To: valve design
Subject: 3 inch three-way hydraulic backflush valve

Builders of filter banks for irrigation and industrial water want a valve for the inlet of each filter. In normal running it passes raw water from the supply to the filter. On command it shuts the supply and opens the drain, so that clean water from the neighbouring filters runs backward and washes this one.

We plan 5,000 valves a year.

**Connections**
- Three 3 inch grooved ends to AWWA C606: 88.9 mm outside, groove 84.9 mm across.
- The supply comes from below. Filter and drain lines leave on one level, to opposite sides.
- G1/4 for the control line, and provision for a G1/4 gauge at each pipe port.

**Duty**
- Gritty raw water up to 65 °C, at 1.5 to 10 bar. Shell test at 15 bar.
- About 20 flushes a day for ten years.
- The only power is line water through the bank's solenoid, which may arrive at 85% of line pressure.
- When the command is vented, the valve returns to filtering by itself.
- At no point of the changeover may the supply run freely to the drain.
- 40 m³/h with at most 0.3 bar lost, filtering or flushing.

**Size and service**
- At most 320 mm over the side ports, 215 mm deep and 420 mm high.
- At most 5 kg, as one fitter hangs it in the pipework.
- The moving parts and their seals must come out with the body left in the pipes, and nothing may fly out when the valve is opened.

We are a mid-sized maker of water fittings. We have machining, plastics and rubber moulding, fabrication and assembly, with regular suppliers for castings, forgings, pressings, extrusions, springs, coatings and standard hardware.

**Design reasoning**

**What one flush asks for**

1. **Seat size.** I take a 71 mm seat bore, 3,959 mm². Line pressure then pushes on the closing member with 594 N at 1.5 bar and 3.96 kN at 10 bar. The low end decides the actuator, the high end the shell. Twenty flushes a day for ten years are 73,000 cycles.

**Shutting one way before opening the other**

2. **A tall plug between two facing seats.** Supply enters through the lower seat, drain leaves through the upper one, and the filter port opens between them.
   - A flat disc would need only about 14 mm of lift for 3,100 mm² (π × 71 × 14), but both seats would stand open all the way across.
   - A three-way ball with the same way would need about 30 Nm at 10 bar (3.96 kN × 0.15 friction × 50 mm), and a crank to turn it.
   - The plug's straight side is 30.3 mm long and the seats' straight bores are 26 mm apart, so it enters one before it leaves the other. Hot or crept at 10 bar, the lower seat is estimated to sink 3 mm, and bores 29 mm apart would then leave 1.7 mm of travel open. So the seats' facing lead-ins are only 2 mm long. The price is a 39 mm stroke.

3. **One seal for both seats.** A solid NBR T ring, 72.2 mm across, is squeezed 0.6 mm a side in either bore, 10% of its depth. The higher pressure is always under the plug. Two 2 mm vents open its inside to the drain, so the supply presses the two acetal halves together on the seal.

4. **Stainless seats.** Nylon swells about 1% in water. A nylon bore would grow 0.36 mm a side and lose over half the squeeze. Each seat's O-ring has a 4 mm cord, to follow its swelling socket.

**Pushing with line water**

5. **A rolling diaphragm.** It works between a 92 mm disc and a 112 mm flange bore, so its mean area is 8,170 mm², 2.06 times the seat's. At full stroke I reckon with a radius of 49.4 mm, or 7,667 mm². At 1.5 bar the command gives 0.1275 MPa × 7,667 = 978 N. It meets 594 N of line pressure, 48 N of spring and about 165 N of seal drag, which leaves 171 N. The sliding seal of a piston with the same area would use that up (165 × 99 / 72 = 227 N), and grit would score its bore. A flat diaphragm can't span 39 mm of travel in a 10 mm annulus, so it is a 21 mm top hat of natural rubber on nylon fabric.

6. **Spring return.** The spring has 3.4 mm wire, 12 active coils, a free length of 112 mm and about 1.1 N/mm. It gives 6 N at rest and 48 N at full stroke, and line pressure does most of the work. A 225 mm spring would give 173 N at full stroke, just about the 175 N of drag and weight that hold the seal down. But at 1.5 bar the command would then fall short where the seal enters the lower seat, with 870 to 895 N against 925 N.

7. **Guiding the stem.** A 15.9 mm ground shaft runs in two 16 mm acetal bearings that span 75 mm. With the play of bearings and gland, the plug's lower edge can swing about 0.25 mm in its 0.65 mm clearance there. Another 0.15 mm on the stud and 0.1 mm each at housing, adapter and seat make 0.70 mm at worst, so these fits must be tightened before release. Two O-rings keep drain water out of the lower chamber, which breathes through a G1/4 port.

**A shell that is light and can leave its mould**

8. **Glass-filled nylon, PA6-GF30.** Each 100 mm of barrel with a 4.8 mm wall weighs 0.33 kg in nylon and 1.75 kg in cast iron, which would break the 5 kg limit. Hoop stress in the plain barrel is 1 MPa × 78.2 / 4.8 = 16 MPa at 10 bar. Eight vanes tie it to the inner tube that parts drain from filter.

9. **A separate inlet adapter, held by a screwed ring.** The body can then be cored from below and both seats fitted. Pressure on the 159 mm mouth pulls with 19.9 kN. Twelve bolts would put 1.7 kN each on nylon lugs; the ring carries the load all round.

10. **An actuator that screws into the neck.** The plug's 72.2 mm seal passes the neck's 85.8 mm thread core, so the whole stem lifts out while the pipes stay put. With the cover off, the stem can rise 5 mm until the washer above the plug meets the end cap, and there the spring is slack. A 225 mm spring would still push with about 125 N, and jump out when a locknut is undone.

11. **Solid stops for soft joints.** Steel sleeves round the cover screws and the hubs of the two discs set the diaphragm's squeeze from 2.4 to 2.0 mm, whatever the torque.

**Making 5,000 a year**

- Body: moulded in one piece, in a mould with two halves and four cores. Its inside threads and seal bores are turned, which spares unscrewing cores. The shoulder slopes towards the drain, so the bottom core has no undercut.
- Adapter, ring, housing, cover: PA6-GF30, moulded along their axes; the adapter also needs two side slides for its pipe groove and gauge bosses. They are drawn with draft, cored flanges and ribs along the pull. The ring is fed by a disc in its lip, so no weld line crosses its hoop.
- Plug halves and seal spacers: moulded acetal. Guide bush and end cap: turned acetal, bore and outside in one chucking.
- Diaphragm and plug seal: compression moulded, with flash kept off the sealing faces.
- Support discs: investment cast in stainless 304, two from one die.
- Seats: turned from 304 hollow bar. Shaft: 303 bar, turned and ground. Spring: cold coiled.
- Bought: O-rings, M8 x 40 screws with nuts and washers, bolt sleeves, M10 locknuts, shaft and nut washers.

**Putting it together**

1. Screw the seats, with O-rings, into body and adapter.
2. Push the adapter with its O-ring into the body and tighten the ring.
3. Press the sleeves into the housing. Load bush, spacers and shaft O-rings from below, then the end cap.
4. Stack washer, disc, O-ring, diaphragm, disc and washer on the shaft. Lock the nut against a key in the shaft's socket.
5. Drop in the spring and pass the shaft through.
6. Hold the stem down and fit washer, plug halves with seal and O-ring, washer and locknut.
7. Fit the cover and tighten its screws crosswise.
8. Fit the housing's O-ring and screw the actuator into the neck. Cycle the valve and test it.

**Check against the brief**

- Volume: met in the choice of processes; every large piece is moulded.
- Size: met, 287 x 192 x 378 mm against 320 x 215 x 420 mm.
- Mass: about 4.5 kg estimated as drawn, to be weighed. Thicker sections may use up the half kilo that is left, so 5 kg isn't safe yet.
- Connections: met, with 88.9 mm ends, 84.9 mm grooves and a G1/4 command port. Six blind G1/4 bosses are drilled open when a gauge is wanted.
- Flow: to be tested. The narrowest ring round the plug has about 3,200 mm². I estimate Kv 95, good to 20%, so 40 m³/h loses (40/95)² = 0.18 bar.
- Command at 85%: met at 10 bar, with 6.5 kN against 4.3 kN. At 1.5 bar not shown yet, and to be tested: 171 N are left at full stroke, but where the seal enters the lower seat I estimate 870 to 895 N against 594 + 41 + 165 = 800 N needed. That may leave only 70 N, on an estimated drag. If the measured forces fall short, the diaphragm must grow.
- Return by itself: met from 1.5 bar, with 600 N against about 165 N of drag and 10 N of weight. Without line pressure the spring can't push the seal home; about 0.5 bar does.
- No free run to the drain: open, as it hangs on little overlap, and there is a leak past the 0.65 mm clearance at the plug's edges. With the lower seat sunk by 3 mm, hot or crept at 10 bar, the plug's side still overlaps by 30.3 - 26 - 3 = 1.3 mm. How far the seat sinks is to be measured in the long pressure test; if it nears 4.3 mm, adapter and ring must be stiffened.
- Shell at 15 bar: missed for want of a safe margin, and still to be tested. The plain barrel has 24 MPa, but the ring thread's sharp roots have little margin on breaking. They must be rounded, with a radius worked out for a safe margin over 15 bar, at the cost of some flank.
- Ten years at 10 bar and 65 °C: missed by my estimate, still to be tested, and the main doubt. Local peaks in body and ring exceed the 35 to 40 MPa that damp nylon bears for years; in cold water about 6 bar stays within it. Both need thicker sections there or a plastic that creeps less, worked out for 10 bar at 65 °C, which may use up the spare half kilo. The adapter's weld line, the diaphragm's fabric and the neck over a shut drain need watching in a long pressure test.
- 73,000 flushes in gritty water: to be tested.
- Service with the body in place: met for stem, plug and their seals; the seats need the adapter off.
- Nothing flies out: met once line and command are vented, which the manual must demand, as at 10 bar the plug pushes the stem against the cover with 3.96 kN. With the stem up, the spring carries no more than the stem's weight. Without line pressure the seal may have kept the stem down in the lower seat, against up to 48 N of spring. So unscrew the actuator, which frees the seal, and pull the stem up before undoing a locknut, as the shaft's O-rings may hold it down too.

I haven't drawn the tighter fits that centre the plug, the rounded thread roots and the remedy for creep yet, so the model below still lacks them. Each one holds up its release.

design.py (build123d, millimetres) builds the pieces and their assembly, and ends with product, the parts list, where each made piece names the folder of its shop programs. Its other words: bodies: what moves as one, the first standing still; joins: how the copies of a body hold; joints: a tree, each at 0 in the pose drawn; holds_by: the pair that keeps a setting, or hand, or load; stops: copies that meet at the end of a range; springs: their two ends; order: each copy with the way it comes from, and how far; show: about six seconds of the product at work; stands: false if it is held, hung or bolted down; mounted: what a wall, door or bench holds; slings: cloth or cord fast to two bodies; part_of: the larger machine; in_place: wound, tied or threaded where it sits; yearly: how many are made in a year; spec: the ratings, loads, sizes and flows of such a product; lead: screwed in along its way. Part 1 of 2:

FILE: design.py
"""Three-way hydraulic backflush valve, 3 inch, angle flow: supply at the bottom, filter at -x, drain at +x."""
from functools import cache
from math import cos, pi, radians, tan

from build123d import *


# Heights above the bottom face
RING_Z, PORT_Z, NECK_Z, RIM_Z, TOP_Z = 85.5, 189, 245, 319, 378
LIP_Z, JOINT_Z, LOWER_SEAT_Z, UPPER_SEAT_Z = 94.5, 99.5, 107, 135

SHELL, NECK_WALL, THREAD_WALL = 4.8, 4.5, 5.5  # the pressure walls of barrel and neck, and a wall before its thread is cut
WALL, WEB = 4.1, 2.4  # walls and webs of the actuator
DRAFT, PLAY, STOCK = 0.6, 0.1, 0.25  # degrees; clearance and turning stock a side
LEAD_IN, LEAD_IN_L = 0.9, 2.5  # 20 degrees, wider than the O-ring that enters: ISO 3601-2
LEAN = tan(radians(DRAFT))

# Grooved ends: 3 inch, AWWA C606
PIPE_R, GROOVE_R, LAND, GROOVE_W = 88.9 / 2, 84.9 / 2, 15.9, 7.9
COLLAR_W, FLANK = 4, 0.4
BORE_R = 39.1

# Threads, major diameter and pitch
# Those inside a moulding are cut, for want of unscrewing cores, and are fine to spare its wall
RING_THREAD, RING_PITCH, THREAD_TURNS, RING_FLANK, CREST_PLAY, BACKLASH = 174, 4, 3, 15, 0.25, 0.3  # trapezoidal, with the section of ISO 2904
RING_CORE_R = (RING_THREAD - RING_PITCH) / 2
NECK_THREAD, NECK_PITCH = 88, 2
SEAT_THREAD, SEAT_PITCH = 88, 2
CAP_THREAD, CAP_PITCH = 24, 1.5
STUD_THREAD, STUD_PITCH = 10, 1.5
CONTROL_THREAD, CONTROL_PITCH, CONTROL_CORE, CONTROL_L = 13.16, 1.337, 11.8, 12  # G1/4, ISO 228

# Body, about the crossing of its ports
BODY_TOP, BODY_BOTTOM, TUBE_FOOT = NECK_Z - PORT_Z, JOINT_Z - PORT_Z, UPPER_SEAT_Z - PORT_Z
HALF_LENGTH, BARREL_R, NECK_R = 143.5, 83, 57.5
SHOULDER_HIGH, SHOULDER_LOW, SHOULDER_KNEE, SHOULDER_EDGE = 46, 5, -50, 10
OUTER_COLLAR, INNER_COLLAR = (39.5, 43.9), (46.5, 43.7)  # distance from the port's face, and radius
LUGS, LUG_H = [(44, 141), (-42, 188)], 17  # level, and span across the body
BAND_TOP, BAND_FOOT = [(-68, 36), (0, 11.5), (64, -1)], [(-36, -61.5), (-48.5, -61.5)]
BAND_LEFT, BAND_RIGHT = [(-68, 23), (-46, 13.5), (-23, 6)], [(64, -12.5), (27, -7.5), (-11.5, 3)]
BOSS_X, LABEL_X, LABEL_Y, BADGE_D, BADGE_Z, BAND_H = 89.5, 107, 44, 22, -20, 1.2
BOSS_D, BLEND_R = 21.5, 2.5  # bosses and blends are kept lean, so that the wall behind them doesn't sink
BOSS_Y, BOSS_DEPTH, LUG_T = 56, CONTROL_L + 2.5, 2.5
TUBE_R, TROUGH_R, MOUTH_R, MOUTH_DEPTH, RING_THREAD_L = 47.4, 40.9, 79.5, 15.5, 17
# Vanes to each side of the drain (angle at the barrel and at the tube, thickness at the foot); the last stands behind the filter port's wall and takes the pipe's pull
VANES = [(53, 53, 3.8), (83, 83, 3.4), (115, 111, 2.9), (147, 134, 2.7)]
VANE_END, VANE_BELLY, VANE_ARCH = 1, 0.7, 13  # thickness at the walls, the share of the span where it is thickest, and the arch's radius
WELL_X, WELL_Z, WELL_WALL, WELL_WEBS, LINTEL_R, LINTEL_Z = 17, 7, 2.5, 10, 48, 25

# Lower adapter and ring
FUNNEL_R, FUNNEL_FOOT, FUNNEL_TOP, ADAPTER_COLLAR = 47.5, 47, 59, 32.5
ADAPTER_BOSS_Z, ADAPTER_LABEL_Y, ADAPTER_LABEL_Z = 53.5, FUNNEL_R + 0.3, 76.5
ADAPTER_R, ADAPTER_H, ADAPTER_BOSS_Y, KNEE_R, DISH_ROOT = RING_CORE_R - 0.9, 122, 58.5, 60, 6
LIP_R, LIP_SEAT_R, LIP_CONE, RELIEF_R, RING_MOUTH_R = 72, 82, 50, 5, 90.2
RING_H, RING_R, HOOP_R, HOOP_H, RING_TURN = 41.5, 91, 95, 9.5, 4
RIB_R, RIB_PAIRS, RIB_W, DOUBLE_RIB_W, SLOT_TOP = 96, 10, 6, 15, 36.5
DUST_R, DUST_Z = RING_MOUTH_R - 0.8, RING_Z + RING_H - 2.7 - PORT_Z
RIB_ROOT = 2.7  # the ribs are waisted where they meet the wall

# Actuator
FLANGE_R, HOUSING_FLANGE, COVER_FLANGE, RIM_R, RIM_T = 160.5 / 2, 13, 11, 79, 2
HOUSING_H, COVER_H = RIM_Z - RIM_T / 2 - NECK_Z, TOP_Z - RIM_Z - RIM_T / 2
BOLTS, BOLT_R, BOLT_WASHER_T = 12, 72, 1.6
WAIST_R, WAIST_H, BOWL_R, BOWL_H, BRIM_R, BRIM_H = 47.5, 27, 52, 41.5, 61, 56.5
PADS, PAD_R, PAD_W, PAD_Z = 4, 54.5, 21, 22
DOME_R, DOME_Z, SKIRT_R, CROWN_R = 91, -50, 58.5, 25.5
DOME_WALL = 3.6
WAVE = [39.5, 38.5, 37, 37.5, 41.5, 46.5, 47, 44, 38.5, 35.5]  # middle radius of the cover's band over a quarter turn, from side to front
WAVE_W, WAVE_H = 7.5, 2
LIMITER_D, LIMITER_BORE, LIMITER_GRIP, LIMITER_L, BOLT_BOSS_D = 11, 8.5, 0.08, HOUSING_FLANGE + RIM_T + COVER_FLANGE, 16
COVER_HOLE = LIMITER_D + 0.6  # room for the scatter of two moulded bolt circles
CLAMP_R, ROLL_EDGE, DIAPHRAGM_T, FABRIC_T = 56, 3, 2.4, 0.6  # flanges and discs squeeze the diaphragm to RIM_T
BEAD_R, BEAD_W, BEAD_H, BEAD_GROOVE_W, BEAD_GROOVE_H = 62.5, 3, 3.6, 2.5, 5.2
SPIGOT_R, SPIGOT_L, SPIGOT_LAND, STOP_RIBS = 44.5, 22, 8.5, 8
SLEEVE_R, GUIDE_D, BUSH_L, STACK_D, STACK_STEP, STACK_FIT = 15, 16, 30, 21, 6.6, 0.05

# Seats, plug and stem
SEAT_R, SEAT_FLANGE_R, SEAT_FLANGE, SEAT_L, SEAT_LAND, SEAT_RELIEF, SOCKET_R, SOCKET_LEAD_IN = 35.5, 47, 3, 18, 8.5, 2, 44.5, 1.2
NOTCHES, NOTCH_D, NOTCH_R = 4, 8, 49
PLUG_R, PLUG_SIDE, PLUG_TOP_R, PLUG_H, PLUG_WALL, PLUG_WEB, PLUG_RIBS, PLUG_VENTS = SEAT_R - 0.5, 15.5, 15.5, 21.5, 3.6, 2.8, 10, 2
SEAL_R, SEAL_T, SEAL_DEPTH, ROOT_R, ROOT_W, ROOT_H = SEAT_R + 0.6, 3.6, 5.5, SEAT_R - 5.3, 2.4, 8.4
CHANNEL_W, CHANNEL_H, PLUG_LIP = 2.8, 8, SEAL_T / 2 + 0.5
SHAFT_D, STUD_D, STUD_TAIL, CENTRE_DEPTH, KEY_FLATS, KEY_PLAY, KEY_DEPTH = GUIDE_D - 0.1, 12, 14, 2.5, 5, 0.1, 5
STUD_HOLE, STUD_SHORT, WASHER_T, NUT_WASHER_T = 12.3, 1.2, 6, 2.5
DISC_D, DISC_T, DISC_LIFT, HUB_R, RECESS_R, RECESS_H, DISC_LAND = 92, 6, 21, 23.5, 28, 2, 6
SHAFT_SEALS, SPACER_T, GATE_FLAT, CAP_L, CAP_THREAD_L, CAP_HEAD, CAP_FLATS, CAP_RELIEF = 2, 3, 0.6, 21, 10, 8, 27, 2
OVERTRAVEL = 5  # with the cover off, the plug meets the end cap after this much, and the spring is slack
SPRING_D, SPRING_WIRE, SPRING_COILS, SPRING_FREE = 48, 3.4, 12, 112

# O-rings (bore, cord) and their grooves (root radius, width, distance from the shoulder)
# A seat's cord is thick, as its nylon socket swells away from the steel in water
O_RINGS = {"Adapter": (151, 5), "Housing": (84, 3), "Seat": (83, 4), "Shaft": (15.5, 3), "Stud": (12, 2)}
ADAPTER_GROOVE, SPIGOT_GROOVE, SEAT_GROOVE = (MOUTH_R - 3.9, 6, 8), (SPIGOT_R - 2.4, 4, LEAD_IN_L), (SOCKET_R - 2.9, 5.2, LEAD_IN_L)
VEE_R = STUD_D / 2 + 2.05  # two countersinks, face to face, close on a stud's O-ring

# Sockets (radius and length of the O-ring bore; thread, pitch and depth; lead-in), and bores with their lead-ins
NECK_SOCKET = (SPIGOT_R, SPIGOT_LAND + NECK_PITCH, NECK_THREAD, NECK_PITCH, SPIGOT_L + 1, LEAD_IN)
SEAT_SOCKET = (SOCKET_R, SEAT_LAND + 0.5, SEAT_THREAD, SEAT_PITCH, SEAT_L + 1.5, SOCKET_LEAD_IN)
MOUTH_BORE = [(MOUTH_R + 1.5 * LEAD_IN, 0), (MOUTH_R, -1.5 * LEAD_IN_L), (MOUTH_R, -MOUTH_DEPTH), (MOUTH_R - 2.5, -MOUTH_DEPTH - 6)]
SEAT_BORE = [(SEAT_R + 1.5, -SEAT_L), (SEAT_R, 3.5 - SEAT_L), (SEAT_R, SEAT_FLANGE - 2), (SEAT_R + 0.9, SEAT_FLANGE)]

# The stem at rest, with the plug in the upper seat
PLUG_Z = UPPER_SEAT_Z + SEAL_DEPTH
STROKE = UPPER_SEAT_Z - LOWER_SEAT_Z + 2 * SEAL_DEPTH
DISC_Z = RIM_Z + DISC_LIFT - DISC_T
DISC_TOP = DISC_Z + 2 * DISC_T
SHAFT_Z = PLUG_Z + PLUG_H + WASHER_T
SHAFT_L = DISC_Z - WASHER_T - SHAFT_Z
PLUG_STACK, DISC_STACK = WASHER_T + 2 * PLUG_H, WASHER_T + DISC_TOP - DISC_Z
# Studs (plain length, whole length): the step ends inside the thinnest stack, so each nut closes on the plug's halves or the discs' hubs
PLUG_STUD, DISC_STUD = [(stack - STUD_SHORT, stack + NUT_WASHER_T + STUD_TAIL) for stack in (PLUG_STACK, DISC_STACK)]
CAP_Z = SHAFT_Z + OVERTRAVEL + CAP_HEAD
GLAND_Z, GLAND_DEPTH = CAP_Z - NECK_Z, CAP_L + SHAFT_SEALS * STACK_STEP + SPACER_T + BUSH_L
SLEEVE_TOP = GLAND_Z + GLAND_DEPTH + 3
SPRING_Z = NECK_Z - SPIGOT_L + WALL
# Middle line of the diaphragm, from the bead between the discs to the rim
DISH = [(RECESS_R - BEAD_W / 2, DISC_LIFT), (DISC_D / 2 + 2, DISC_LIFT), (DISC_D / 2 + 2.5, 0), (RIM_R, 0)]
DISH_BEND, FABRIC_R, RIM_HOLE = ROLL_EDGE + DIAPHRAGM_T / 2, RECESS_R - BEAD_W + 0.7, LIMITER_D + 0.2

STANDING = (Align.CENTER, Align.CENTER, Align.MIN)
HANGING = (Align.CENTER, Align.CENTER, Align.MAX)


def at(z, flip=False, turn=0):
    return Location((0, 0, z), (180 * flip, 0, turn))


def outline(*corners):
    """A face through corners (u, v); a third number rounds that corner."""
    with BuildSketch() as face:
        with BuildLine():
            Polyline([c[:2] for c in corners], close=True)
        make_face()
        for u, v, radius in (c for c in corners if len(c) == 3):
            fillet(face.vertices().sort_by_distance((u, v))[0], radius)
    return face.sketch


def revolved(*corners):
    """The solid about Z with corners (radius, z)."""
    with BuildPart() as solid:
        with BuildSketch(Plane.XZ):
            add(outline(*corners))
        revolve()
    return solid.part


def webs(count, inner, outer, width, tip, root):
    """Radial webs, half a pitch off +x, that thicken from the height of their tip to that of their root."""
    with BuildPart() as star:
        with BuildSketch(Plane.XY.offset(tip)):
            with PolarLocations((inner + outer) / 2, count, 180 / count):
                Rectangle(outer - inner, width)
        extrude(amount=root - tip, taper=-DRAFT)
    return star.part


def channel(radius, width, depth):
    """A drafted groove round the axis, from z = 0 up."""
    mouth, floor = width / 2 + LEAN * depth / 2, width / 2 - LEAN * depth / 2
    return revolved((radius - mouth, 0), (radius + mouth, 0), (radius + floor, depth, 0.5), (radius - floor, depth, 0.5))


def collar(start, radius=PIPE_R):
    return [(GROOVE_R, start - FLANK), (radius, start), (radius, start + COLLAR_W), (GROOVE_R, start + COLLAR_W + FLANK)]


def grooved_end():
    """Corners from a port's face inward: gasket land, coupling groove and the collar behind it."""
    return [(PIPE_R - 1, 0), (PIPE_R, 1), (PIPE_R, LAND - FLANK / 2), (GROOVE_R, LAND), *collar(LAND + GROOVE_W + FLANK)]


def core_r(thread, pitch):
    """The minor radius of an inside thread."""
    return round(thread / 2 - 0.54 * pitch, 1)


def socket_bore(seal_r, seal_l, thread, pitch, depth, lead_in):
    """Corners of a lead-in, an O-ring bore and a thread's core, from z = 0 down."""
    core, end = core_r(thread, pitch), -depth - pitch
    return [(seal_r + lead_in, 0), (seal_r, -LEAD_IN_L), (seal_r, -seal_l), (core, core - seal_r - seal_l), (core, end), (core - 1, end - 1)]


def socket(seal_r, seal_l, thread, pitch, depth, lead_in):
    bore = socket_bore(seal_r, seal_l, thread, pitch, depth, lead_in)
    with BuildPart() as hole:
        add(revolved((0, 0), *bore, (0, bore[-1][1])))
        Cylinder(thread / 2, depth, align=HANGING)
    return hole.part


def gauge_hole(tapped=True):
    """The blind G1/4 hole in a port's boss, with a centre for the drill that opens it."""
    core = CONTROL_CORE / 2
    with BuildPart() as hole:
        add(revolved((0, 0), (core, 0), (core - LEAN * BOSS_DEPTH, -BOSS_DEPTH), (2.5, -BOSS_DEPTH), (0, -BOSS_DEPTH - 1)))
        if tapped:
            Cylinder(CONTROL_THREAD / 2, CONTROL_L, align=HANGING)
    return hole.part


def thread_width(radius):
    """The width of the body's ring thread at that radius."""
    return RING_PITCH / 2 + 2 * (RING_CORE_R + RING_PITCH / 4 - radius) * tan(radians(RING_FLANK))


def ring_thread(crest, turns, backlash=0):
    """The turns of the trapezoidal ridge, from one pitch over the body's bottom face. Its upper flank bears the load"""
    radii, path = (RING_CORE_R - 1, crest), Wire([Edge.make_helix(RING_PITCH, RING_PITCH, crest)])
    with BuildPart() as ridge:
        with BuildSketch(Plane.XZ):
            add(outline(*[(r, -thread_width(r) / 2 - backlash) for r in radii], *[(r, thread_width(r) / 2) for r in reversed(radii)]))
        sweep(path=path, is_frenet=True)
    return [at((k + 1) * RING_PITCH) * ridge.part for k in range(turns)]


def barrel(inset, edge):
    """The body's barrel under its sloping, slightly crowned shoulder; with an inset, the room inside."""
    high, low, reach, radius = SHOULDER_HIGH - inset, SHOULDER_LOW - inset, 90, BARREL_R - inset
    crown, height = Axis((0, 0, -2500), (1, 0, 0)), BODY_TOP - BODY_BOTTOM
    with BuildSketch(Plane.XZ) as side:
        with BuildLine():
            Polyline((SHOULDER_KNEE, high), (-reach, high), (-reach, -reach), (reach, -reach), (reach, low))
            RadiusArc((reach, low), (SHOULDER_KNEE, high), 900)
        make_face()
        fillet(side.vertices().sort_by_distance((SHOULDER_KNEE, high))[0], 50)
    with BuildPart() as hull:
        revolve(side.sketch.rotate(crown, -3), crown, 6)
        with Locations(at(BODY_BOTTOM)):
            Cone(radius, radius - LEAN * height, height, align=STANDING, mode=Mode.INTERSECT)
        wall = hull.faces().sort_by(SortBy.AREA)[-1]
        fillet(wall.edges().filter_by(lambda e: e.bounding_box().min.Z > BODY_BOTTOM / 2), edge)
    return hull.part


def body_front():
    """What stands on each side of the body: forked band, badge, bosses and the pads for the port numbers."""
    with BuildPart() as front:
        with BuildSketch(Plane.XZ) as band:
            with BuildLine():
                top, left, right = [ThreePointArc(edge) for edge in (BAND_TOP, BAND_LEFT, BAND_RIGHT)]
                Polyline(right @ 1, *BAND_FOOT, left @ 1)
                Line(top @ 0, left @ 0)
                Line(top @ 1, right @ 0)
            make_face()
            fillet([band.vertices().sort_by_distance(fork)[0] for fork in (left @ 1, right @ 1)], 9)
            with Locations((0, BADGE_Z)):
                Circle(BADGE_D / 2)
        extrude(amount=2 * BARREL_R)
        with Locations((0, -2 * BAND_H, BODY_BOTTOM)):  # the band stands highest in the middle and fades toward its ends
            Cone(BARREL_R - BAND_H, BARREL_R - BAND_H - 150 * LEAN, 150, align=STANDING, mode=Mode.INTERSECT)
        chamfer(front.faces().filter_by(GeomType.CONE).edges(), 1)
        with BuildSketch(Plane.XZ.offset(BOSS_Y)):
            with Locations((-BOSS_X, 0), (BOSS_X, 0)):
                Circle(BOSS_D / 2)
        extrude(amount=BORE_R - BOSS_Y, taper=-DRAFT)
        with BuildSketch(Plane.XZ.offset(LABEL_Y)):
            with Locations((-LABEL_X, 0), (LABEL_X, 0)):
                Rectangle(16, 10.5)
        extrude(amount=-3, taper=-15)
        with BuildSketch(Plane.XZ.offset(LABEL_Y)):
            with Locations((-LABEL_X - 2, 0), (LABEL_X + 2, 0)):
                Rectangle(7.5, 8.5)
        extrude(amount=-0.7, taper=40, mode=Mode.SUBTRACT)
    return front.part


def port(side):
    """The face of a side port, looking inward."""
    return Plane((side * HALF_LENGTH, 0, 0), x_dir=(0, 0, -1), z_dir=(-side, 0, 0))


@cache
def body_outside():
    hull, pipe_start = barrel(0, SHOULDER_EDGE), INNER_COLLAR[0] + COLLAR_W / 2
    neck = revolved((0, 0), (NECK_R, 0), (NECK_R, BODY_TOP, 2.5), (0, BODY_TOP))
    pipe = Solid.make_cylinder(GROOVE_R, 2 * (HALF_LENGTH - pipe_start), port(-1).offset(pipe_start))
    root, swell = RING_CORE_R - CREST_PLAY, (GROOVE_R + 0.9, OUTER_COLLAR[0] - FLANK)
    with BuildPart() as body:
        add([hull, neck, pipe])
        fillet(new_edges(hull, neck, pipe, combined=body.part), BLEND_R)
        with Locations(port(-1), port(1)):
            add(revolved((0, 0), *grooved_end(), swell, *collar(*OUTER_COLLAR)[1:], *collar(*INNER_COLLAR)[:3], (0, pipe_start + 20)))
        with BuildSketch(Plane.XZ):  # lugs above and below the side ports
            for level, span in LUGS:
                with Locations((0, level)):
                    RectangleRounded(span, LUG_H, 3.5)
        extrude(amount=LUG_T / 2, both=True, taper=2)
        front = body_front()
        add([front, front.mirror(Plane.XZ)])
        with Locations(*body_bosses()):
            add(gauge_hole(tapped=False), mode=Mode.SUBTRACT)
        with Locations(at(DUST_Z)):  # a collar keeps dirt out of the ring's mouth, and has a pad for the sprue
            add(revolved((BARREL_R - 1, -0.5), (DUST_R, 0), (DUST_R, 2), (BARREL_R - 1, 2.5)))
            add(Solid.make_cone(2.2, 2.4, DUST_R - BARREL_R + 1, Plane.XZ.offset(-DUST_R)))
        with Locations(at(BODY_BOTTOM)):  # the moulded thread inside the ring, which starts and ends bluntly on the mould's split
            add(revolved((0, 0), (root, 0), (root, RING_THREAD_L), (BARREL_R - 1, RING_THREAD_L + 6), (0, RING_THREAD_L + 6)))
            add(ring_thread(RING_THREAD / 2, THREAD_TURNS))
    return body.part


def body_bosses():
    return [Plane((x, y, 0), z_dir=(0, y, 0)) for x in (-BOSS_X, BOSS_X) for y in (-BOSS_Y, BOSS_Y)]


def well(wall=0):
    """Over the drain port the neck can only be cored from above; with a wall, what stands round that pocket."""
    floor, lean = WELL_Z - wall, LEAN * (BODY_TOP - WELL_Z + wall)
    inner, outer = TUBE_R - wall, NECK_R - WELL_WALL + wall
    with BuildPart() as pocket:
        add(revolved((inner + lean, floor), (outer - lean, floor), (outer, BODY_TOP), (inner, BODY_TOP)))
        split(bisect_by=Plane((WELL_X - wall, 0, BODY_TOP), z_dir=(1, 0, LEAN)))
    return pocket.part


def neck_pockets():
    """Webs part the well into pockets, which end on the drain port's wall"""
    with BuildPart() as pockets:
        add(well())
        add(webs(WELL_WEBS, TUBE_R - 1, NECK_R, 2, BODY_TOP + 1, 0), mode=Mode.SUBTRACT)
        with Locations(port(1)):
            Cylinder(GROOVE_R, HALF_LENGTH, align=STANDING, mode=Mode.SUBTRACT)
    return pockets.part


def vane(barrel_angle, tube_angle, thickness):
    """An arched vane that ties the barrel to the inner tube and carries the shoulder, in place of thick walls"""
    inner, outer, foot = TUBE_R - 1, BARREL_R - SHELL, TUBE_FOOT - 4
    start = Vector(inner, 0, foot).rotate(Axis.Z, tube_angle)
    span = Vector(outer, 0, foot).rotate(Axis.Z, barrel_angle) - start
    belly, end = VANE_BELLY * span.length, span.length + 0.5
    with BuildPart() as web:
        with BuildSketch(Plane(start, x_dir=span, z_dir=(0, 0, 1))):
            add(outline((0, 0), (0, VANE_END / 2), (belly, thickness / 2), (end, VANE_END / 2), (end, 0)))
            mirror(about=Plane.XZ)
        extrude(amount=BODY_TOP - foot, taper=-DRAFT)
        add(revolved((0, foot), (outer, foot), ((inner + outer) / 2, -3, VANE_ARCH), (inner, -32), (0, -32)), mode=Mode.SUBTRACT)
    return web.part

@cache
def outer_chamber():
    """The room round the inner tube, which leads from between the seats to the filter port, and rises into the neck"""
    height, slot, mouth = BODY_TOP - TUBE_FOOT, NECK_R - NECK_WALL, MOUTH_R - STOCK
    with BuildPart() as chamber:
        add(barrel(SHELL, SHOULDER_EDGE - SHELL))
        add(revolved((0, 0), (slot + 0.4, 0), (slot - 0.1, BODY_TOP - NECK_WALL, 1.5), (0, BODY_TOP - NECK_WALL)))
        fillet(chamber.edges(Select.NEW), SHELL + BLEND_R)
        add(at(BODY_BOTTOM) * revolved((0, 0), (mouth, 0), *[(r - 2 * STOCK, -z) for r, z in MOUTH_BORE[2:]], (0, -MOUTH_BORE[-1][1])))
        with Locations(at(TUBE_FOOT)):
            Cone(TUBE_R, TUBE_R + LEAN * height, height, align=STANDING, mode=Mode.SUBTRACT)
        with BuildSketch(Plane.YZ):  # the drain port crosses the chamber in a trough that hangs from the shoulder
            add(outline((-TROUGH_R, -TROUGH_R - 1, 40), (TROUGH_R, -TROUGH_R - 1, 40), (TROUGH_R + 1, BODY_TOP), (-TROUGH_R - 1, BODY_TOP)))
        extrude(amount=BARREL_R, mode=Mode.SUBTRACT)
        add(well(WELL_WALL), mode=Mode.SUBTRACT)
        add([vane(side * outer, side * inner, thickness) for outer, inner, thickness in VANES for side in (1, -1)], mode=Mode.SUBTRACT)
    return chamber.part


def inner_tube():
    """The bore from the upper seat to the neck, which opens into the drain port"""
    seal, core, land = SPIGOT_R - STOCK, core_r(NECK_THREAD, NECK_PITCH) - PLAY, BODY_TOP - SPIGOT_LAND
    return revolved((0, TUBE_FOOT), (TUBE_R - THREAD_WALL, TUBE_FOOT), (core, land - 2), (seal - 0.1, land), (seal, BODY_TOP), (0, BODY_TOP))


def port_bore(side):
    """The filter port's bore ends in the outer chamber, the drain port's in the inner tube, under a lintel that keeps the neck's thread whole"""
    reach = HALF_LENGTH if side > 0 else HALF_LENGTH - (TUBE_R + MOUTH_R) / 2
    with BuildPart() as bore:
        with Locations(port(side)):
            Cone(BORE_R, BORE_R - LEAN * reach, reach, align=STANDING)
        add(revolved((0, LINTEL_Z - 1), (LINTEL_R, LINTEL_Z), (LINTEL_R, BODY_TOP), (0, BODY_TOP)), mode=Mode.SUBTRACT)
    return bore.part


def make_body():
    with BuildPart() as body:
        add(body_outside())
        for room in (outer_chamber(), inner_tube(), neck_pockets(), port_bore(-1), port_bore(1)):
            add(room, mode=Mode.SUBTRACT)
        add([at(BODY_TOP) * socket(*NECK_SOCKET), at(TUBE_FOOT, flip=True) * socket(*SEAT_SOCKET),
             at(BODY_BOTTOM, flip=True) * revolved((0, 0), *MOUTH_BORE, (0, MOUTH_BORE[-1][1]))], mode=Mode.SUBTRACT)
        with Locations(*body_bosses()):
            add(gauge_hole(), mode=Mode.SUBTRACT)
    return body.part


def adapter_bore():
    core = core_r(SEAT_THREAD, SEAT_PITCH)
    return [(BORE_R, 0), (BORE_R - 0.45, FUNNEL_FOOT - 2), (core - 0.6, FUNNEL_TOP - 1), (core - PLAY, LOWER_SEAT_Z)]


def adapter_rim():
    """Corners of the rim that enters the body, from the top down: lead-in, pilot and flange."""
    pilot = MOUTH_R - PLAY
    return [(pilot - 3, ADAPTER_H), (pilot, JOINT_Z + MOUTH_DEPTH - 0.5), (pilot, JOINT_Z), (ADAPTER_R, JOINT_Z)]


def lip_height(radius):
    """The height of the cone on which the ring carries the adapter"""
    return LIP_Z + (radius - LIP_SEAT_R) * tan(radians(LIP_CONE))


def adapter_bosses():
    return [Plane((0, y, ADAPTER_BOSS_Z), z_dir=(0, y, 0)) for y in (-ADAPTER_BOSS_Y, ADAPTER_BOSS_Y)]


def adapter_pad():
    """The pad for the port number, which runs from the ring down to the boss."""
    with BuildPart() as label:
        with BuildSketch(Plane.XZ.offset(ADAPTER_LABEL_Y)):
            with Locations((0, ADAPTER_BOSS_Z)):
                Rectangle(17, RING_Z - 0.5 - ADAPTER_BOSS_Z, align=(Align.CENTER, Align.MIN))
        extrude(amount=-2, taper=-30)
        with Locations(Plane.XZ.offset(ADAPTER_LABEL_Y) * Pos(0, ADAPTER_BOSS_Z)):
            Cone(BOSS_D / 2, BOSS_D / 2 + 3.5, 6, mode=Mode.SUBTRACT)
    return label.part


def make_lower_adapter(tapped=True):
    """Port and seat socket hang from the rim by a conical dish, which bears the pressure in tension."""
    root, width, start = ADAPTER_GROOVE
    rim, skirt, ledge = root - 5.5, MOUTH_R - THREAD_WALL, JOINT_Z + start
    under = [(FUNNEL_R, RING_Z, DISH_ROOT), (KNEE_R, LIP_Z, 20), (skirt - 0.2, ledge, 1), (skirt + 0.8, LIP_Z)]  # the dish inside the ring
    over = [(root - 1.2, ADAPTER_H), (rim, ledge + 2, 12), (KNEE_R - 3, LIP_Z + 3.8, 20), (FUNNEL_R + 0.1, RING_Z + 3.5)]
    with BuildPart() as adapter:
        add(revolved((0, 0), *grooved_end(), *collar(ADAPTER_COLLAR), (GROOVE_R, FUNNEL_FOOT), (FUNNEL_R - 1.2, FUNNEL_TOP - 2), (FUNNEL_R, FUNNEL_TOP),
                     *under, (LIP_SEAT_R, LIP_Z), (ADAPTER_R, lip_height(ADAPTER_R), 1), *reversed(adapter_rim()), *over,
                     (TUBE_R, LOWER_SEAT_Z), (0, LOWER_SEAT_Z)))
        add(at(ledge) * washer(2 * root, 2 * MOUTH_R, width), mode=Mode.SUBTRACT)
        with PolarLocations(0, 2):
            add(adapter_pad())
        for side in (Plane.XZ, Plane.XZ.rotated((0, 0, 180))):
            with BuildSketch(side.offset(ADAPTER_LABEL_Y)):
                with Locations((0, ADAPTER_LABEL_Z)):
                    Rectangle(12, 13)
            extrude(amount=-1, taper=40, mode=Mode.SUBTRACT)
        for boss in adapter_bosses():
            with BuildSketch(boss):
                Circle(BOSS_D / 2)
            extrude(amount=BORE_R - ADAPTER_BOSS_Y, taper=-DRAFT)
            add(boss * gauge_hole(tapped), mode=Mode.SUBTRACT)
        add(revolved((0, 0), *adapter_bore(), (0, LOWER_SEAT_Z)), mode=Mode.SUBTRACT)
        add(at(LOWER_SEAT_Z) * socket(*SEAT_SOCKET), mode=Mode.SUBTRACT)
    return adapter.part


def grip_rib(width, corner):
    """A rib of the ring; a wide one is slotted into two."""
    half, slot, lean, top, waist = width / 2, width / 2 - RIB_W, LEAN * RING_H, RING_H - 1.2, RIB_ROOT / 2
    with BuildPart() as rib:
        with BuildSketch(Plane.XZ):
            add(outline((lean - half, -1), (half - lean, -1), (half, top, corner), (-half, top, corner)))
            if slot > 0:
                add(outline((-slot - lean, -1), (slot + lean, -1), (slot, SLOT_TOP, 1), (-slot, SLOT_TOP, 1)), mode=Mode.SUBTRACT)
        extrude(amount=RIB_R + 1)
        add(revolved((0, -0.5), (RIB_R - lean, -0.5), (RIB_R, RING_H), (0, RING_H)), mode=Mode.INTERSECT)
        fillet(rib.faces().filter_by(GeomType.CONE).edges().filter_by(GeomType.CIRCLE, reverse=True), 1.2)
        add(revolved((LIP_R + 2, 0), (RIB_R - 0.2, 0, 12.5), (RIB_R + 0.2, RING_H), (RING_R, RING_H), (RING_R - 2, 5, 10), (LIP_R + 2, 5)), mode=Mode.INTERSECT)
        with BuildSketch(Plane.XY.offset(RING_H - HOOP_H + 1)):
            with GridLocations(width - RIB_W, 0, 2 if slot > 0 else 1, 1):
                add(outline((waist, -LIP_R), (waist, -RING_R - 0.5), (RIB_W / 2 + 0.6, -HOOP_R), (RIB_W / 2 + 0.6, -LIP_R)))
            mirror(about=Plane.YZ)
        extrude(amount=-RING_H, taper=-DRAFT, mode=Mode.SUBTRACT)
    return rib.part


def ring_bore():
    """Corners of the ring's bore from its mouth in: lead-in, the thread's core, and a relief that blends into the lip's cone"""
    hoop, joint, relief, cone = RING_H - HOOP_H, JOINT_Z - RING_Z, RING_THREAD / 2 + CREST_PLAY + 0.1, RING_CORE_R - 0.1
    return [(RING_MOUTH_R - 0.1, hoop + 3), (RING_CORE_R + 0.15, hoop - 1.5), (RING_CORE_R, joint + 7), (relief, joint + 5.5),
            (relief, lip_height(relief) - RING_Z, RELIEF_R), (cone, lip_height(cone) - RING_Z)]


def ring_shell(thread=()):
    """One wall under a hoop; the ribs run on under the lip, and carry it. A thread is cut before they stand, which is far quicker."""
    hoop, foot = RING_H - HOOP_H, LIP_SEAT_R - 1
    lip = [(r, lip_height(foot) - RING_Z, 1) for r in (foot, LIP_R + 0.2)]
    with BuildPart() as ring:
        add(revolved((LIP_R, 0), (LIP_R + 3.8, 0), (LIP_R + 4, 3), (RING_R - LEAN * hoop, 3, 12), (RING_R, hoop - 0.5), (HOOP_R - 0.1, hoop + 0.5),
                     (HOOP_R, SLOT_TOP + 0.5), (HOOP_R - 0.1, RING_H, 1), (RING_MOUTH_R, RING_H), *ring_bore(), *lip))
        for turn in thread:
            add(turn, mode=Mode.SUBTRACT)
        with PolarLocations(0, RIB_PAIRS):
            add(grip_rib(RIB_W, 2))
        with PolarLocations(0, RIB_PAIRS, 180 / RIB_PAIRS):
            add(grip_rib(DOUBLE_RIB_W, 4))
    return ring.part


def make_ring():
    turns = ring_thread(RING_THREAD / 2 + CREST_PLAY, THREAD_TURNS + 2, BACKLASH)
    return ring_shell([at(JOINT_Z - RING_Z, turn=-RING_TURN) * turn for turn in turns])


def flange_pockets(thickness, inner):
    """The coring of a flange from z = 0 up. It leaves a boss round each bolt, which two webs tie to the wall"""
    outer, floor = FLANGE_R - 3, thickness - WALL
    with BuildPart() as pockets:
        add(revolved((inner, 0), (outer, 0), (outer - 0.2, floor), (inner + 0.1, floor)))
        with PolarLocations(BOLT_R, BOLTS):
            Cone(BOLT_BOSS_D / 2, BOLT_BOSS_D / 2 + 0.15, thickness, align=STANDING, mode=Mode.SUBTRACT)
        with BuildSketch():
            with PolarLocations(BOLT_R, BOLTS), GridLocations(0, BOLT_BOSS_D - WEB - 1, 1, 2):
                Rectangle(BOLT_BOSS_D, WEB, align=(Align.MAX, Align.CENTER))
        extrude(amount=thickness, taper=-DRAFT, mode=Mode.SUBTRACT)
    return pockets.part


def pad(inset=0):
    """A pad on the housing's side, round at its foot; with an inset, the hollow behind it."""
    half = PAD_W / 2 - inset
    with BuildPart() as block:
        with BuildSketch(Plane((PAD_R - inset, 0, PAD_Z), x_dir=(0, 1, 0), z_dir=(1, 0, -LEAN))):
            add(outline((-half, -half, half - 0.5), (half, -half, half - 0.5), (half + 0.5, 32), (-half - 0.5, 32)))
        extrude(amount=-12)
        fillet(block.faces().sort_by(Axis.X)[-1].edges(), 1.2)
    return block.part


def spigot():
    """Corners of the housing's spigot: thread, the O-ring's land and the shoulder"""
    crest, land = NECK_THREAD / 2, SPIGOT_R - PLAY
    return [(crest - 1.3, -SPIGOT_L), (crest, 1.3 - SPIGOT_L), (crest, -SPIGOT_LAND), (land, 0.4 - SPIGOT_LAND), (land, 0), (WAIST_R - 0.6, 0)]


def gland_bore():
    """Corners of the bore for end cap, seal stack and guide bush, from its mouth in"""
    core, end = core_r(CAP_THREAD, CAP_PITCH), -CAP_THREAD_L - 3 * CAP_PITCH
    return [(core, 0), (core, end), (STACK_D / 2, end - LEAD_IN_L), (STACK_D / 2, -GLAND_DEPTH), (GUIDE_D / 2, -GLAND_DEPTH)]


def housing_shell():
    under, floor, inner, stop = HOUSING_H - HOUSING_FLANGE, WALL - SPIGOT_L, SPIGOT_R - 5, DISC_Z - STROKE - NECK_Z
    with BuildPart() as housing:
        add(revolved((0, GLAND_Z), (SLEEVE_R - 0.4, GLAND_Z), (SLEEVE_R, -SPIGOT_L, 0.5), *spigot(), (WAIST_R - 0.3, 0.5), (WAIST_R, WAIST_H),
                     (BOWL_R, BOWL_H), (BRIM_R, BRIM_H), (BRIM_R + 0.1, under), (FLANGE_R - 0.2, under, 0.5), (FLANGE_R, HOUSING_H - 1),
                     (RIM_R, HOUSING_H), (0, HOUSING_H)))
        with PolarLocations(0, PADS):
            add(pad())
        with BuildPart(mode=Mode.SUBTRACT):  # the lower chamber round the guide sleeve
            with PolarLocations(0, PADS):
                add(pad(3.2))
            with Locations(Plane.YZ.offset(WAIST_R) * Pos(0, PAD_Z - 1)):  # the foot of one pad stays solid for the vent
                Cylinder(PAD_W / 2 - 1, PAD_W, mode=Mode.SUBTRACT)
            add(revolved((0, HOUSING_H + 1), (BEAD_R, HOUSING_H + 1), (BEAD_R, HOUSING_H), (CLAMP_R + 0.2, HOUSING_H, ROLL_EDGE), (CLAMP_R, BRIM_H - 1),
                         (BOWL_R - WALL, BOWL_H + 0.5), (WAIST_R - WALL, WAIST_H + 0.5), (WAIST_R - WALL - 0.3, 3), (inner + 0.1, -1.5),
                         (inner - 0.1, floor, 0.5), (SLEEVE_R, floor, 0.5), (SLEEVE_R - 0.4, SLEEVE_TOP, 2), (0, SLEEVE_TOP)))
            add(webs(STOP_RIBS, SPRING_D / 2 + 1.5, PAD_R, 2, stop, floor - 1), mode=Mode.SUBTRACT)  # they stop the lower disc
        add(at(under) * flange_pockets(HOUSING_FLANGE, BRIM_R + 0.1), mode=Mode.SUBTRACT)
        with PolarLocations(BOLT_R, BOLTS):  # a straight waist grips each bolt's sleeve
            mouth, waist = LIMITER_D / 2, (LIMITER_D - LIMITER_GRIP) / 2
            add(revolved((0, under), (mouth, under), (waist, under + 3), (waist, HOUSING_H - 3), (mouth, HOUSING_H), (0, HOUSING_H)), mode=Mode.SUBTRACT)
        Hole(GUIDE_D / 2 + 0.5)
    return housing.part


def make_housing():
    root, width, start = SPIGOT_GROOVE
    with BuildPart() as housing:
        add(housing_shell())
        add(at(-start - width) * washer(2 * root, 2 * WAIST_R, width), mode=Mode.SUBTRACT)
        with Locations(at(GLAND_Z, flip=True)):
            add(revolved((0, 0), *gland_bore(), (0, -GLAND_DEPTH)), mode=Mode.SUBTRACT)
            Hole(CAP_THREAD / 2, CAP_THREAD_L + 2 * CAP_PITCH)
        with Locations(Plane.YZ.offset(WAIST_R) * Pos(0, PAD_Z)):  # vent of the lower chamber
            Cylinder(CONTROL_THREAD / 2, 18, mode=Mode.SUBTRACT)
    return housing.part


def cover_band():
    """The raised band that winds round the cover's crown; its lobes are shorter at the sides."""
    wave = 2 * (WAVE + WAVE[-2:0:-1])
    with BuildPart() as band:
        for side, mode in ((1, Mode.ADD), (-1, Mode.SUBTRACT)):
            for z, width in ((20, WAVE_W + 1.5), (42, WAVE_W - 1.5)):
                with BuildSketch(Plane.XY.offset(z)):
                    with BuildLine():
                        Spline([Vector(r + side * width / 2, 0).rotate(Axis.Z, 360 * k / len(wave)) for k, r in enumerate(wave)], periodic=True)
                    make_face()
            loft(mode=mode)
        with Locations(at(DOME_Z)):
            Sphere(DOME_R + WAVE_H, mode=Mode.INTERSECT)
    return band.part


def make_cover():
    stop, boss, crown = DISC_TOP - RIM_Z - RIM_T / 2, CONTROL_THREAD / 2 + 4, CROWN_R - WALL
    with BuildPart() as cover:
        with BuildSketch(Plane.XZ) as half:
            with Locations((0, DOME_Z)):
                Circle(DOME_R)
            add(outline((0, 0), (SKIRT_R + 0.5, 0), (SKIRT_R - 1, COVER_H), (0, COVER_H)), mode=Mode.INTERSECT)
            add(outline((0, 0), (RIM_R, 0), (FLANGE_R, 1), (FLANGE_R - 0.2, COVER_FLANGE, 0.5), (CROWN_R + 0.5, COVER_FLANGE),
                        (CROWN_R - 0.2, COVER_H, 4), (0, COVER_H)))
            fillet(half.vertices().sort_by_distance((SKIRT_R, COVER_FLANGE))[0], 3)
            fillet(half.vertices().sort_by_distance((CROWN_R, DOME_Z + DOME_R))[0], 4)
        revolve()
        add(cover_band())
        with BuildPart(mode=Mode.SUBTRACT):  # the upper chamber
            with BuildSketch(Plane.XZ):
                add(outline((0, 0), (CLAMP_R + ROLL_EDGE, 0), (CLAMP_R + 2.5, 0.5), (CLAMP_R + 2.3, 6.5), (SKIRT_R - WALL, COVER_FLANGE + 1),
                            (SKIRT_R - WALL - 1, COVER_H), (0, COVER_H)))
                with Locations((0, DOME_Z)):
                    Circle(DOME_R - DOME_WALL, mode=Mode.INTERSECT)
                add(outline((0, 0), (crown + 0.6, 0), (crown - 0.1, COVER_H - WALL, 1), (boss, COVER_H - WALL, 0.5),
                            (boss - 0.2, COVER_H - CONTROL_L), (0, COVER_H - CONTROL_L)))
            revolve()
            add(webs(STOP_RIBS, CROWN_R - 2.5, SKIRT_R, 3, stop, stop + 12), mode=Mode.SUBTRACT)  # they stop the upper disc
            add(webs(2 * BOLTS, DISC_D / 2 + 5, BEAD_R, WEB, 2, stop), mode=Mode.SUBTRACT)  # they brace the skirt
        add([flange_pockets(COVER_FLANGE, BEAD_R + 4), channel(BEAD_R, BEAD_GROOVE_W, BEAD_GROOVE_H)], mode=Mode.SUBTRACT)
        with PolarLocations(BOLT_R, BOLTS):
            Cone(COVER_HOLE / 2 + PLAY, COVER_HOLE / 2, COVER_FLANGE, align=STANDING, mode=Mode.SUBTRACT)
        Hole(CONTROL_THREAD / 2)  # command port
    return cover.part


def dished(inner, thickness):
    """A layer about the diaphragm's middle line, from that radius out, with a hole for each bolt's sleeve."""
    with BuildPart() as layer:
        with BuildSketch(Plane.XZ):
            with BuildLine():
                FilletPolyline((inner, DISC_LIFT), *DISH[1:], radius=DISH_BEND)
            trace(line_width=thickness)
        revolve()
        with PolarLocations(BOLT_R, BOLTS):
            Hole(RIM_HOLE / 2)
    return layer.part


@cache
def make_diaphragm_fabric():
    """The ply on the diaphragm's dry underside, which carries the pressure. It runs through both clamps and into the inner bead"""
    with BuildPart() as fabric:
        add(dished(FABRIC_R, DIAPHRAGM_T))
        add(dished(FABRIC_R, DIAPHRAGM_T - 2 * FABRIC_T), mode=Mode.SUBTRACT)
        add(fabric.solids().sort_by(Axis.Z)[0], mode=Mode.REPLACE)
    return fabric.part


def make_diaphragm():
    """A top hat that still hangs in a roll at full stroke; one bead seals in the cover, one keys it between the discs."""
    with BuildPart() as diaphragm:
        add(dished(DISH[0][0], DIAPHRAGM_T))
        with BuildSketch(Plane.XZ):
            inner, outer, top = BEAD_R - BEAD_W / 2, BEAD_R + BEAD_W / 2, RIM_T / 2 + BEAD_H
            add(outline((inner, 0), (outer, 0), (outer, top, 1.4), (inner, top, 1.4)))
            with Locations(DISH[0]):
                RectangleRounded(BEAD_W, 2 * DIAPHRAGM_T, 0.8)
        revolve()
        add(make_diaphragm_fabric(), mode=Mode.SUBTRACT)
    return diaphragm.part

def make_support_disc():
    """Two lie face to face: their hubs meet and set the squeeze, a groove catches the bead, a land clamps, and the roll lies on the rounded rim."""
    hole, rim, land, face = STUD_HOLE / 2, DISC_D / 2, -RIM_T / 2, -DIAPHRAGM_T / 2
    return revolved((hole, -DISC_T), (hole, hole - VEE_R), (VEE_R, 0), (HUB_R, 0), (HUB_R + 0.2, -RECESS_H, 0.8), (RECESS_R, -RECESS_H, 0.8),
                    (RECESS_R + 0.2, land), (RECESS_R + DISC_LAND, land), (rim - 1.2, face, ROLL_EDGE), (rim + 0.3, face - 2.5, 0.6), (rim - 6, -DISC_T))


def stud(plain, tip):
    """Corners of a shaft end, from its shoulder out: lead-in for the seals, plain shank, step and thread."""
    shank, crest = STUD_D / 2, STUD_THREAD / 2
    return [(SHAFT_D / 2, -2), (SHAFT_D / 2 - 0.55, 0), (shank, 0), (shank, plain), (crest, plain), (crest, tip - 1), (crest - 1, tip), (0, tip)]


def make_shaft():
    with BuildPart() as shaft:
        add(revolved(*[(r, -z) for r, z in reversed(stud(*PLUG_STUD))], *[(r, SHAFT_L + z) for r, z in stud(*DISC_STUD)]))
        with Locations(at(-PLUG_STUD[1])):  # centre hole
            Cone(CENTRE_DEPTH * tan(radians(30)), 0, CENTRE_DEPTH, align=STANDING, mode=Mode.SUBTRACT)
        with Locations(at(SHAFT_L + DISC_STUD[1])):
            Hole(KEY_FLATS / 2, KEY_DEPTH + 2)
        with BuildSketch(at(SHAFT_L + DISC_STUD[1])):  # an ISO 2936 key holds the shaft here while either nut is turned
            RegularPolygon((KEY_FLATS + KEY_PLAY) / 2, 6, major_radius=False)
        extrude(amount=-KEY_DEPTH, mode=Mode.SUBTRACT)
    return shaft.part


def make_seat():
    """The O-ring lies between two plain lands; the thread has a relief of its own."""
    (root, width, start), land, crest, thread = SEAT_GROOVE, SOCKET_R - PLAY, SEAT_THREAD / 2, -SEAT_LAND - SEAT_RELIEF
    with BuildPart() as seat:
        add(revolved(*SEAT_BORE, (SEAT_FLANGE_R - 0.5, SEAT_FLANGE), (SEAT_FLANGE_R, SEAT_FLANGE - 0.5), (SEAT_FLANGE_R, 0), (land, 0),
                     (land, 0.4 - SEAT_LAND), (crest, -SEAT_LAND), (crest - 1.3, -SEAT_LAND), (crest - 1.3, thread), (crest, thread),
                     (crest, 1.3 - SEAT_L), (crest - 1.3, -SEAT_L)))
        add(at(-start - width) * washer(2 * root, 2 * SOCKET_R, width), mode=Mode.SUBTRACT)
        with PolarLocations(NOTCH_R, NOTCHES, 180 / NOTCHES):  # for the seat spanner
            Hole(NOTCH_D / 2)
    return seat.part


@cache
def make_lower_plug_half():
    """A ribbed, tapered disc with half of the seal's T groove. The halves meet on three rings: at the hub, under the washer and behind the seal."""
    hub, skirt, floor = STUD_HOLE / 2, ROOT_R + CHANNEL_W, CHANNEL_H / 2

    def cell(inner, outer):
        ceiling = [(r, PLUG_H - PLUG_WALL - max(r - PLUG_TOP_R, 0) * (PLUG_H - PLUG_SIDE) / (PLUG_R - PLUG_TOP_R), 0.8) for r in (outer - 0.2, inner + 0.2)]
        return revolved((inner, 0), (outer, 0), *ceiling)

    with BuildPart() as half:
        add(revolved((VEE_R, 0), (ROOT_R, 0), (ROOT_R + 0.05, floor, 1), (skirt, floor, 0.5), (skirt, PLUG_LIP, 0.3), (PLUG_R, PLUG_LIP),
                     (PLUG_R - 0.15, PLUG_SIDE, 0.5), (PLUG_TOP_R, PLUG_H), (hub + 0.2, PLUG_H), (hub, VEE_R - hub)))
        with BuildPart(mode=Mode.SUBTRACT):
            add([cell(hub + PLUG_WEB, PLUG_TOP_R - PLUG_WEB), cell(PLUG_TOP_R, ROOT_R - PLUG_WEB)])
            add(webs(PLUG_RIBS, hub + 2, PLUG_R, PLUG_WEB, 0.5, PLUG_H), mode=Mode.SUBTRACT)
        with BuildPart(mode=Mode.SUBTRACT):  # the rim is cored from the outer face
            add(at(PLUG_H, flip=True) * channel(ROOT_R + CHANNEL_W / 2 - 0.2, CHANNEL_W - 0.4, PLUG_H - floor - WALL))
            add(webs(PLUG_RIBS, PLUG_TOP_R, PLUG_R, WEB, PLUG_H, floor), mode=Mode.SUBTRACT)
    return half.part


def make_upper_plug_half():
    with BuildPart() as half:
        add(make_lower_plug_half())
        with PolarLocations(ROOT_R - 7, PLUG_VENTS):  # the inside is open to the drain, so supply pressure closes the halves on the seal
            Hole(1)
    return half.part


def make_plug_seal():
    """A solid T ring. The halves back it and squeeze its root, which is keyed behind their skirts."""
    with BuildPart() as seal:
        with BuildSketch(Plane.XZ):
            with Locations((ROOT_R + ROOT_W / 2, 0)):
                RectangleRounded(ROOT_W, ROOT_H, 1.1)
            with Locations(((ROOT_R + 0.5 + SEAL_R) / 2, 0)):
                SlotOverall(SEAL_R - ROOT_R - 0.5, SEAL_T)
        revolve()
    return seal.part


def make_seal_spacer():
    """A flat on its rim keeps the gate's stub clear of the bore."""
    with BuildPart() as spacer:
        add(washer(GUIDE_D + 2 * PLAY, STACK_D - 3 * PLAY, SPACER_T))
        split(bisect_by=Plane.YZ.offset(STACK_D / 2 - GATE_FLAT), keep=Keep.BOTTOM)
    return spacer.part


def make_guide_bush():
    """The stem's upper bearing; the end cap is the lower one."""
    with BuildPart() as bush:
        add(washer(GUIDE_D, STACK_D - STACK_FIT, BUSH_L))
        chamfer(bush.edges().group_by(Axis.Z)[-1], 0.5)
    return bush.part


def cap_shank():
    """Corners of the end cap, from the nose that centres it down to the thread's relief."""
    crest, nose = CAP_THREAD / 2, (STACK_D - STACK_FIT) / 2
    return [(nose - 0.3, CAP_L), (nose, CAP_L - 0.5), (nose, CAP_THREAD_L), (crest - 1, CAP_THREAD_L), (crest, CAP_THREAD_L - 1),
            (crest, CAP_RELIEF), (crest - 1.1, CAP_RELIEF), (crest - 1.1, 0)]


def make_end_cap():
    """Its bore guides the stem just above the plug, and its square lower edge scrapes the shaft."""
    with BuildPart() as cap:
        with BuildSketch():
            RegularPolygon(CAP_FLATS / 2, 6, major_radius=False)
        extrude(amount=-CAP_HEAD)
        add(revolved((0, CAP_L), *cap_shank(), (0, 0)))
        Hole(GUIDE_D / 2)
    return cap.part


def make_spring():
    return washer(SPRING_D - 2 * SPRING_WIRE, SPRING_D, DISC_Z - SPRING_Z)


def washer(bore, outside, thickness):
    with BuildPart() as ring:
        Cylinder(outside / 2, thickness, align=STANDING)
        Hole(bore / 2)
    return ring.part


def o_ring(bore, cord):
    with BuildPart() as ring:
        Torus((bore + cord) / 2, cord / 2)
    return ring.part


def hex_nut(d, flats, height, insert=0):
    r, half = flats / 2, height / 2
    with BuildPart() as nut:
        with BuildSketch():
            RegularPolygon(r, 6, major_radius=False)
        extrude(amount=height)
        add(revolved((0, 0), (r - 0.1, 0), (r + 1.3 * half, half), (r - 0.1, height), (0, height)), mode=Mode.INTERSECT)
        if insert:
            with Locations(at(height)):
                Cone(0.94 * r, 0.8 * r, insert, align=STANDING)
        Hole(d / 2)
    return nut.part


def make_cover_screw():
    """ISO 4762 M8 x 40."""
    with BuildPart() as screw:
        add(revolved((0, -40), (3.4, -40), (4, -39.4), (4, 0), (6.5, 0), (6.5, 7.2), (5.8, 8), (0, 8)))
        with BuildSketch(screw.faces().sort_by(Axis.Z)[-1]):
            RegularPolygon(3, 6, major_radius=False)
        extrude(amount=-4.4, mode=Mode.SUBTRACT)
    return screw.part


def middle(groove):
    return groove[2] + groove[1] / 2


if __name__ == "__main__":
    seat, spacer, disc = make_seat(), make_seal_spacer(), make_support_disc()
    rings = {name: o_ring(*size) for name, size in O_RINGS.items()}
    screw, nut, cover_washer = make_cover_screw(), hex_nut(8, 13, 6.8), washer(8.4, 16, BOLT_WASHER_T)
    locknut, nut_washer, shaft_washer = hex_nut(STUD_THREAD, 16, 8.4, 3), washer(10.5, 30, NUT_WASHER_T), washer(13, 30, WASHER_T)
    limiter, bolts = washer(LIMITER_BORE, LIMITER_D, LIMITER_L), PolarLocations(BOLT_R, BOLTS).locations
    above, below, stack = RIM_Z + RIM_T / 2 + COVER_FLANGE, RIM_Z - RIM_T / 2 - HOUSING_FLANGE, CAP_Z + CAP_L
    assembly = Compound(children=[
        at(PORT_Z) * make_body(),  # Body-1
        at(0) * make_lower_adapter(),  # Lower adapter-1
        at(RING_Z, turn=RING_TURN) * make_ring(),  # Ring-1
        at(JOINT_Z + middle(ADAPTER_GROOVE)) * rings["Adapter"],  # Adapter O-ring-1
        at(UPPER_SEAT_Z, flip=True) * seat,  # Seat-1
        at(LOWER_SEAT_Z) * seat,  # Seat-2
        at(UPPER_SEAT_Z + middle(SEAT_GROOVE)) * rings["Seat"],  # Seat O-ring-1
        at(LOWER_SEAT_Z - middle(SEAT_GROOVE)) * rings["Seat"],  # Seat O-ring-2
        at(NECK_Z) * make_housing(),  # Housing-1
        at(NECK_Z - middle(SPIGOT_GROOVE)) * rings["Housing"],  # Housing O-ring-1
        *[at(stack + k * STACK_STEP) * spacer for k in range(SHAFT_SEALS + 1)],  # Seal spacer
        *[at(stack + SPACER_T / 2 + (k + 0.5) * STACK_STEP) * rings["Shaft"] for k in range(SHAFT_SEALS)],  # Shaft O-ring
        at(CAP_Z + GLAND_DEPTH - BUSH_L) * make_guide_bush(),  # Guide bush-1
        at(CAP_Z) * make_end_cap(),  # End cap-1
        at(SPRING_Z) * make_spring(),  # Spring-1
        at(SHAFT_Z) * make_shaft(),  # Shaft-1
        *[at(z) * shaft_washer for z in (SHAFT_Z - WASHER_T, DISC_Z - WASHER_T)],  # Shaft washer
        *[at(z) * nut_washer for z in (PLUG_Z - PLUG_H - NUT_WASHER_T, DISC_TOP)],  # Nut washer
        *[at(DISC_Z + DISC_T, flip) * disc for flip in (False, True)],  # Support disc
        at(RIM_Z) * make_diaphragm(),  # Diaphragm-1
        at(RIM_Z) * make_diaphragm_fabric(),  # Diaphragm fabric-1
        at(DISC_TOP - DISC_T) * rings["Stud"],  # Stud O-ring-1
        at(PLUG_Z) * make_upper_plug_half(),  # Upper plug half-1
        at(PLUG_Z, flip=True) * make_lower_plug_half(),  # Lower plug half-1
        at(PLUG_Z) * make_plug_seal(),  # Plug seal-1
        at(PLUG_Z) * rings["Stud"],  # Stud O-ring-2
        at(PLUG_Z - PLUG_H - NUT_WASHER_T, flip=True) * locknut,  # Locknut-1
        at(DISC_TOP + NUT_WASHER_T) * locknut,  # Locknut-2
        at(RIM_Z + RIM_T / 2) * make_cover(),  # Cover-1
        *[place * at(below) * limiter for place in bolts],  # Bolt sleeve
        *[place * at(above) * cover_washer for place in bolts],  # Cover washer
        *[place * at(below, flip=True) * cover_washer for place in bolts],  # Cover washer
        *[place * at(above + BOLT_WASHER_T) * screw for place in bolts],  # Cover screw
        *[place * at(below - BOLT_WASHER_T, flip=True, turn=30) * nut for place in bolts],  # Cover nut
    ])


def made(folder, material, finish, *threads):
    """A made piece; each thread is (male, diameter, pitch, from z, to z)."""
    listed = [{"male": male, "d": d, "pitch": pitch, "from": [0, 0, start], "to": [0, 0, end]} for male, d, pitch, start, end in threads]
    return {"folder": folder, "material": material, "finish": finish} | ({"threads": listed} if listed else {})


def fastener(standard):
    return {"bought": standard, "material": "stainless steel 304", "finish": STEEL}


def copies(name, first=1):
    return [f"{name}-{first + k}" for k in range(BOLTS)]
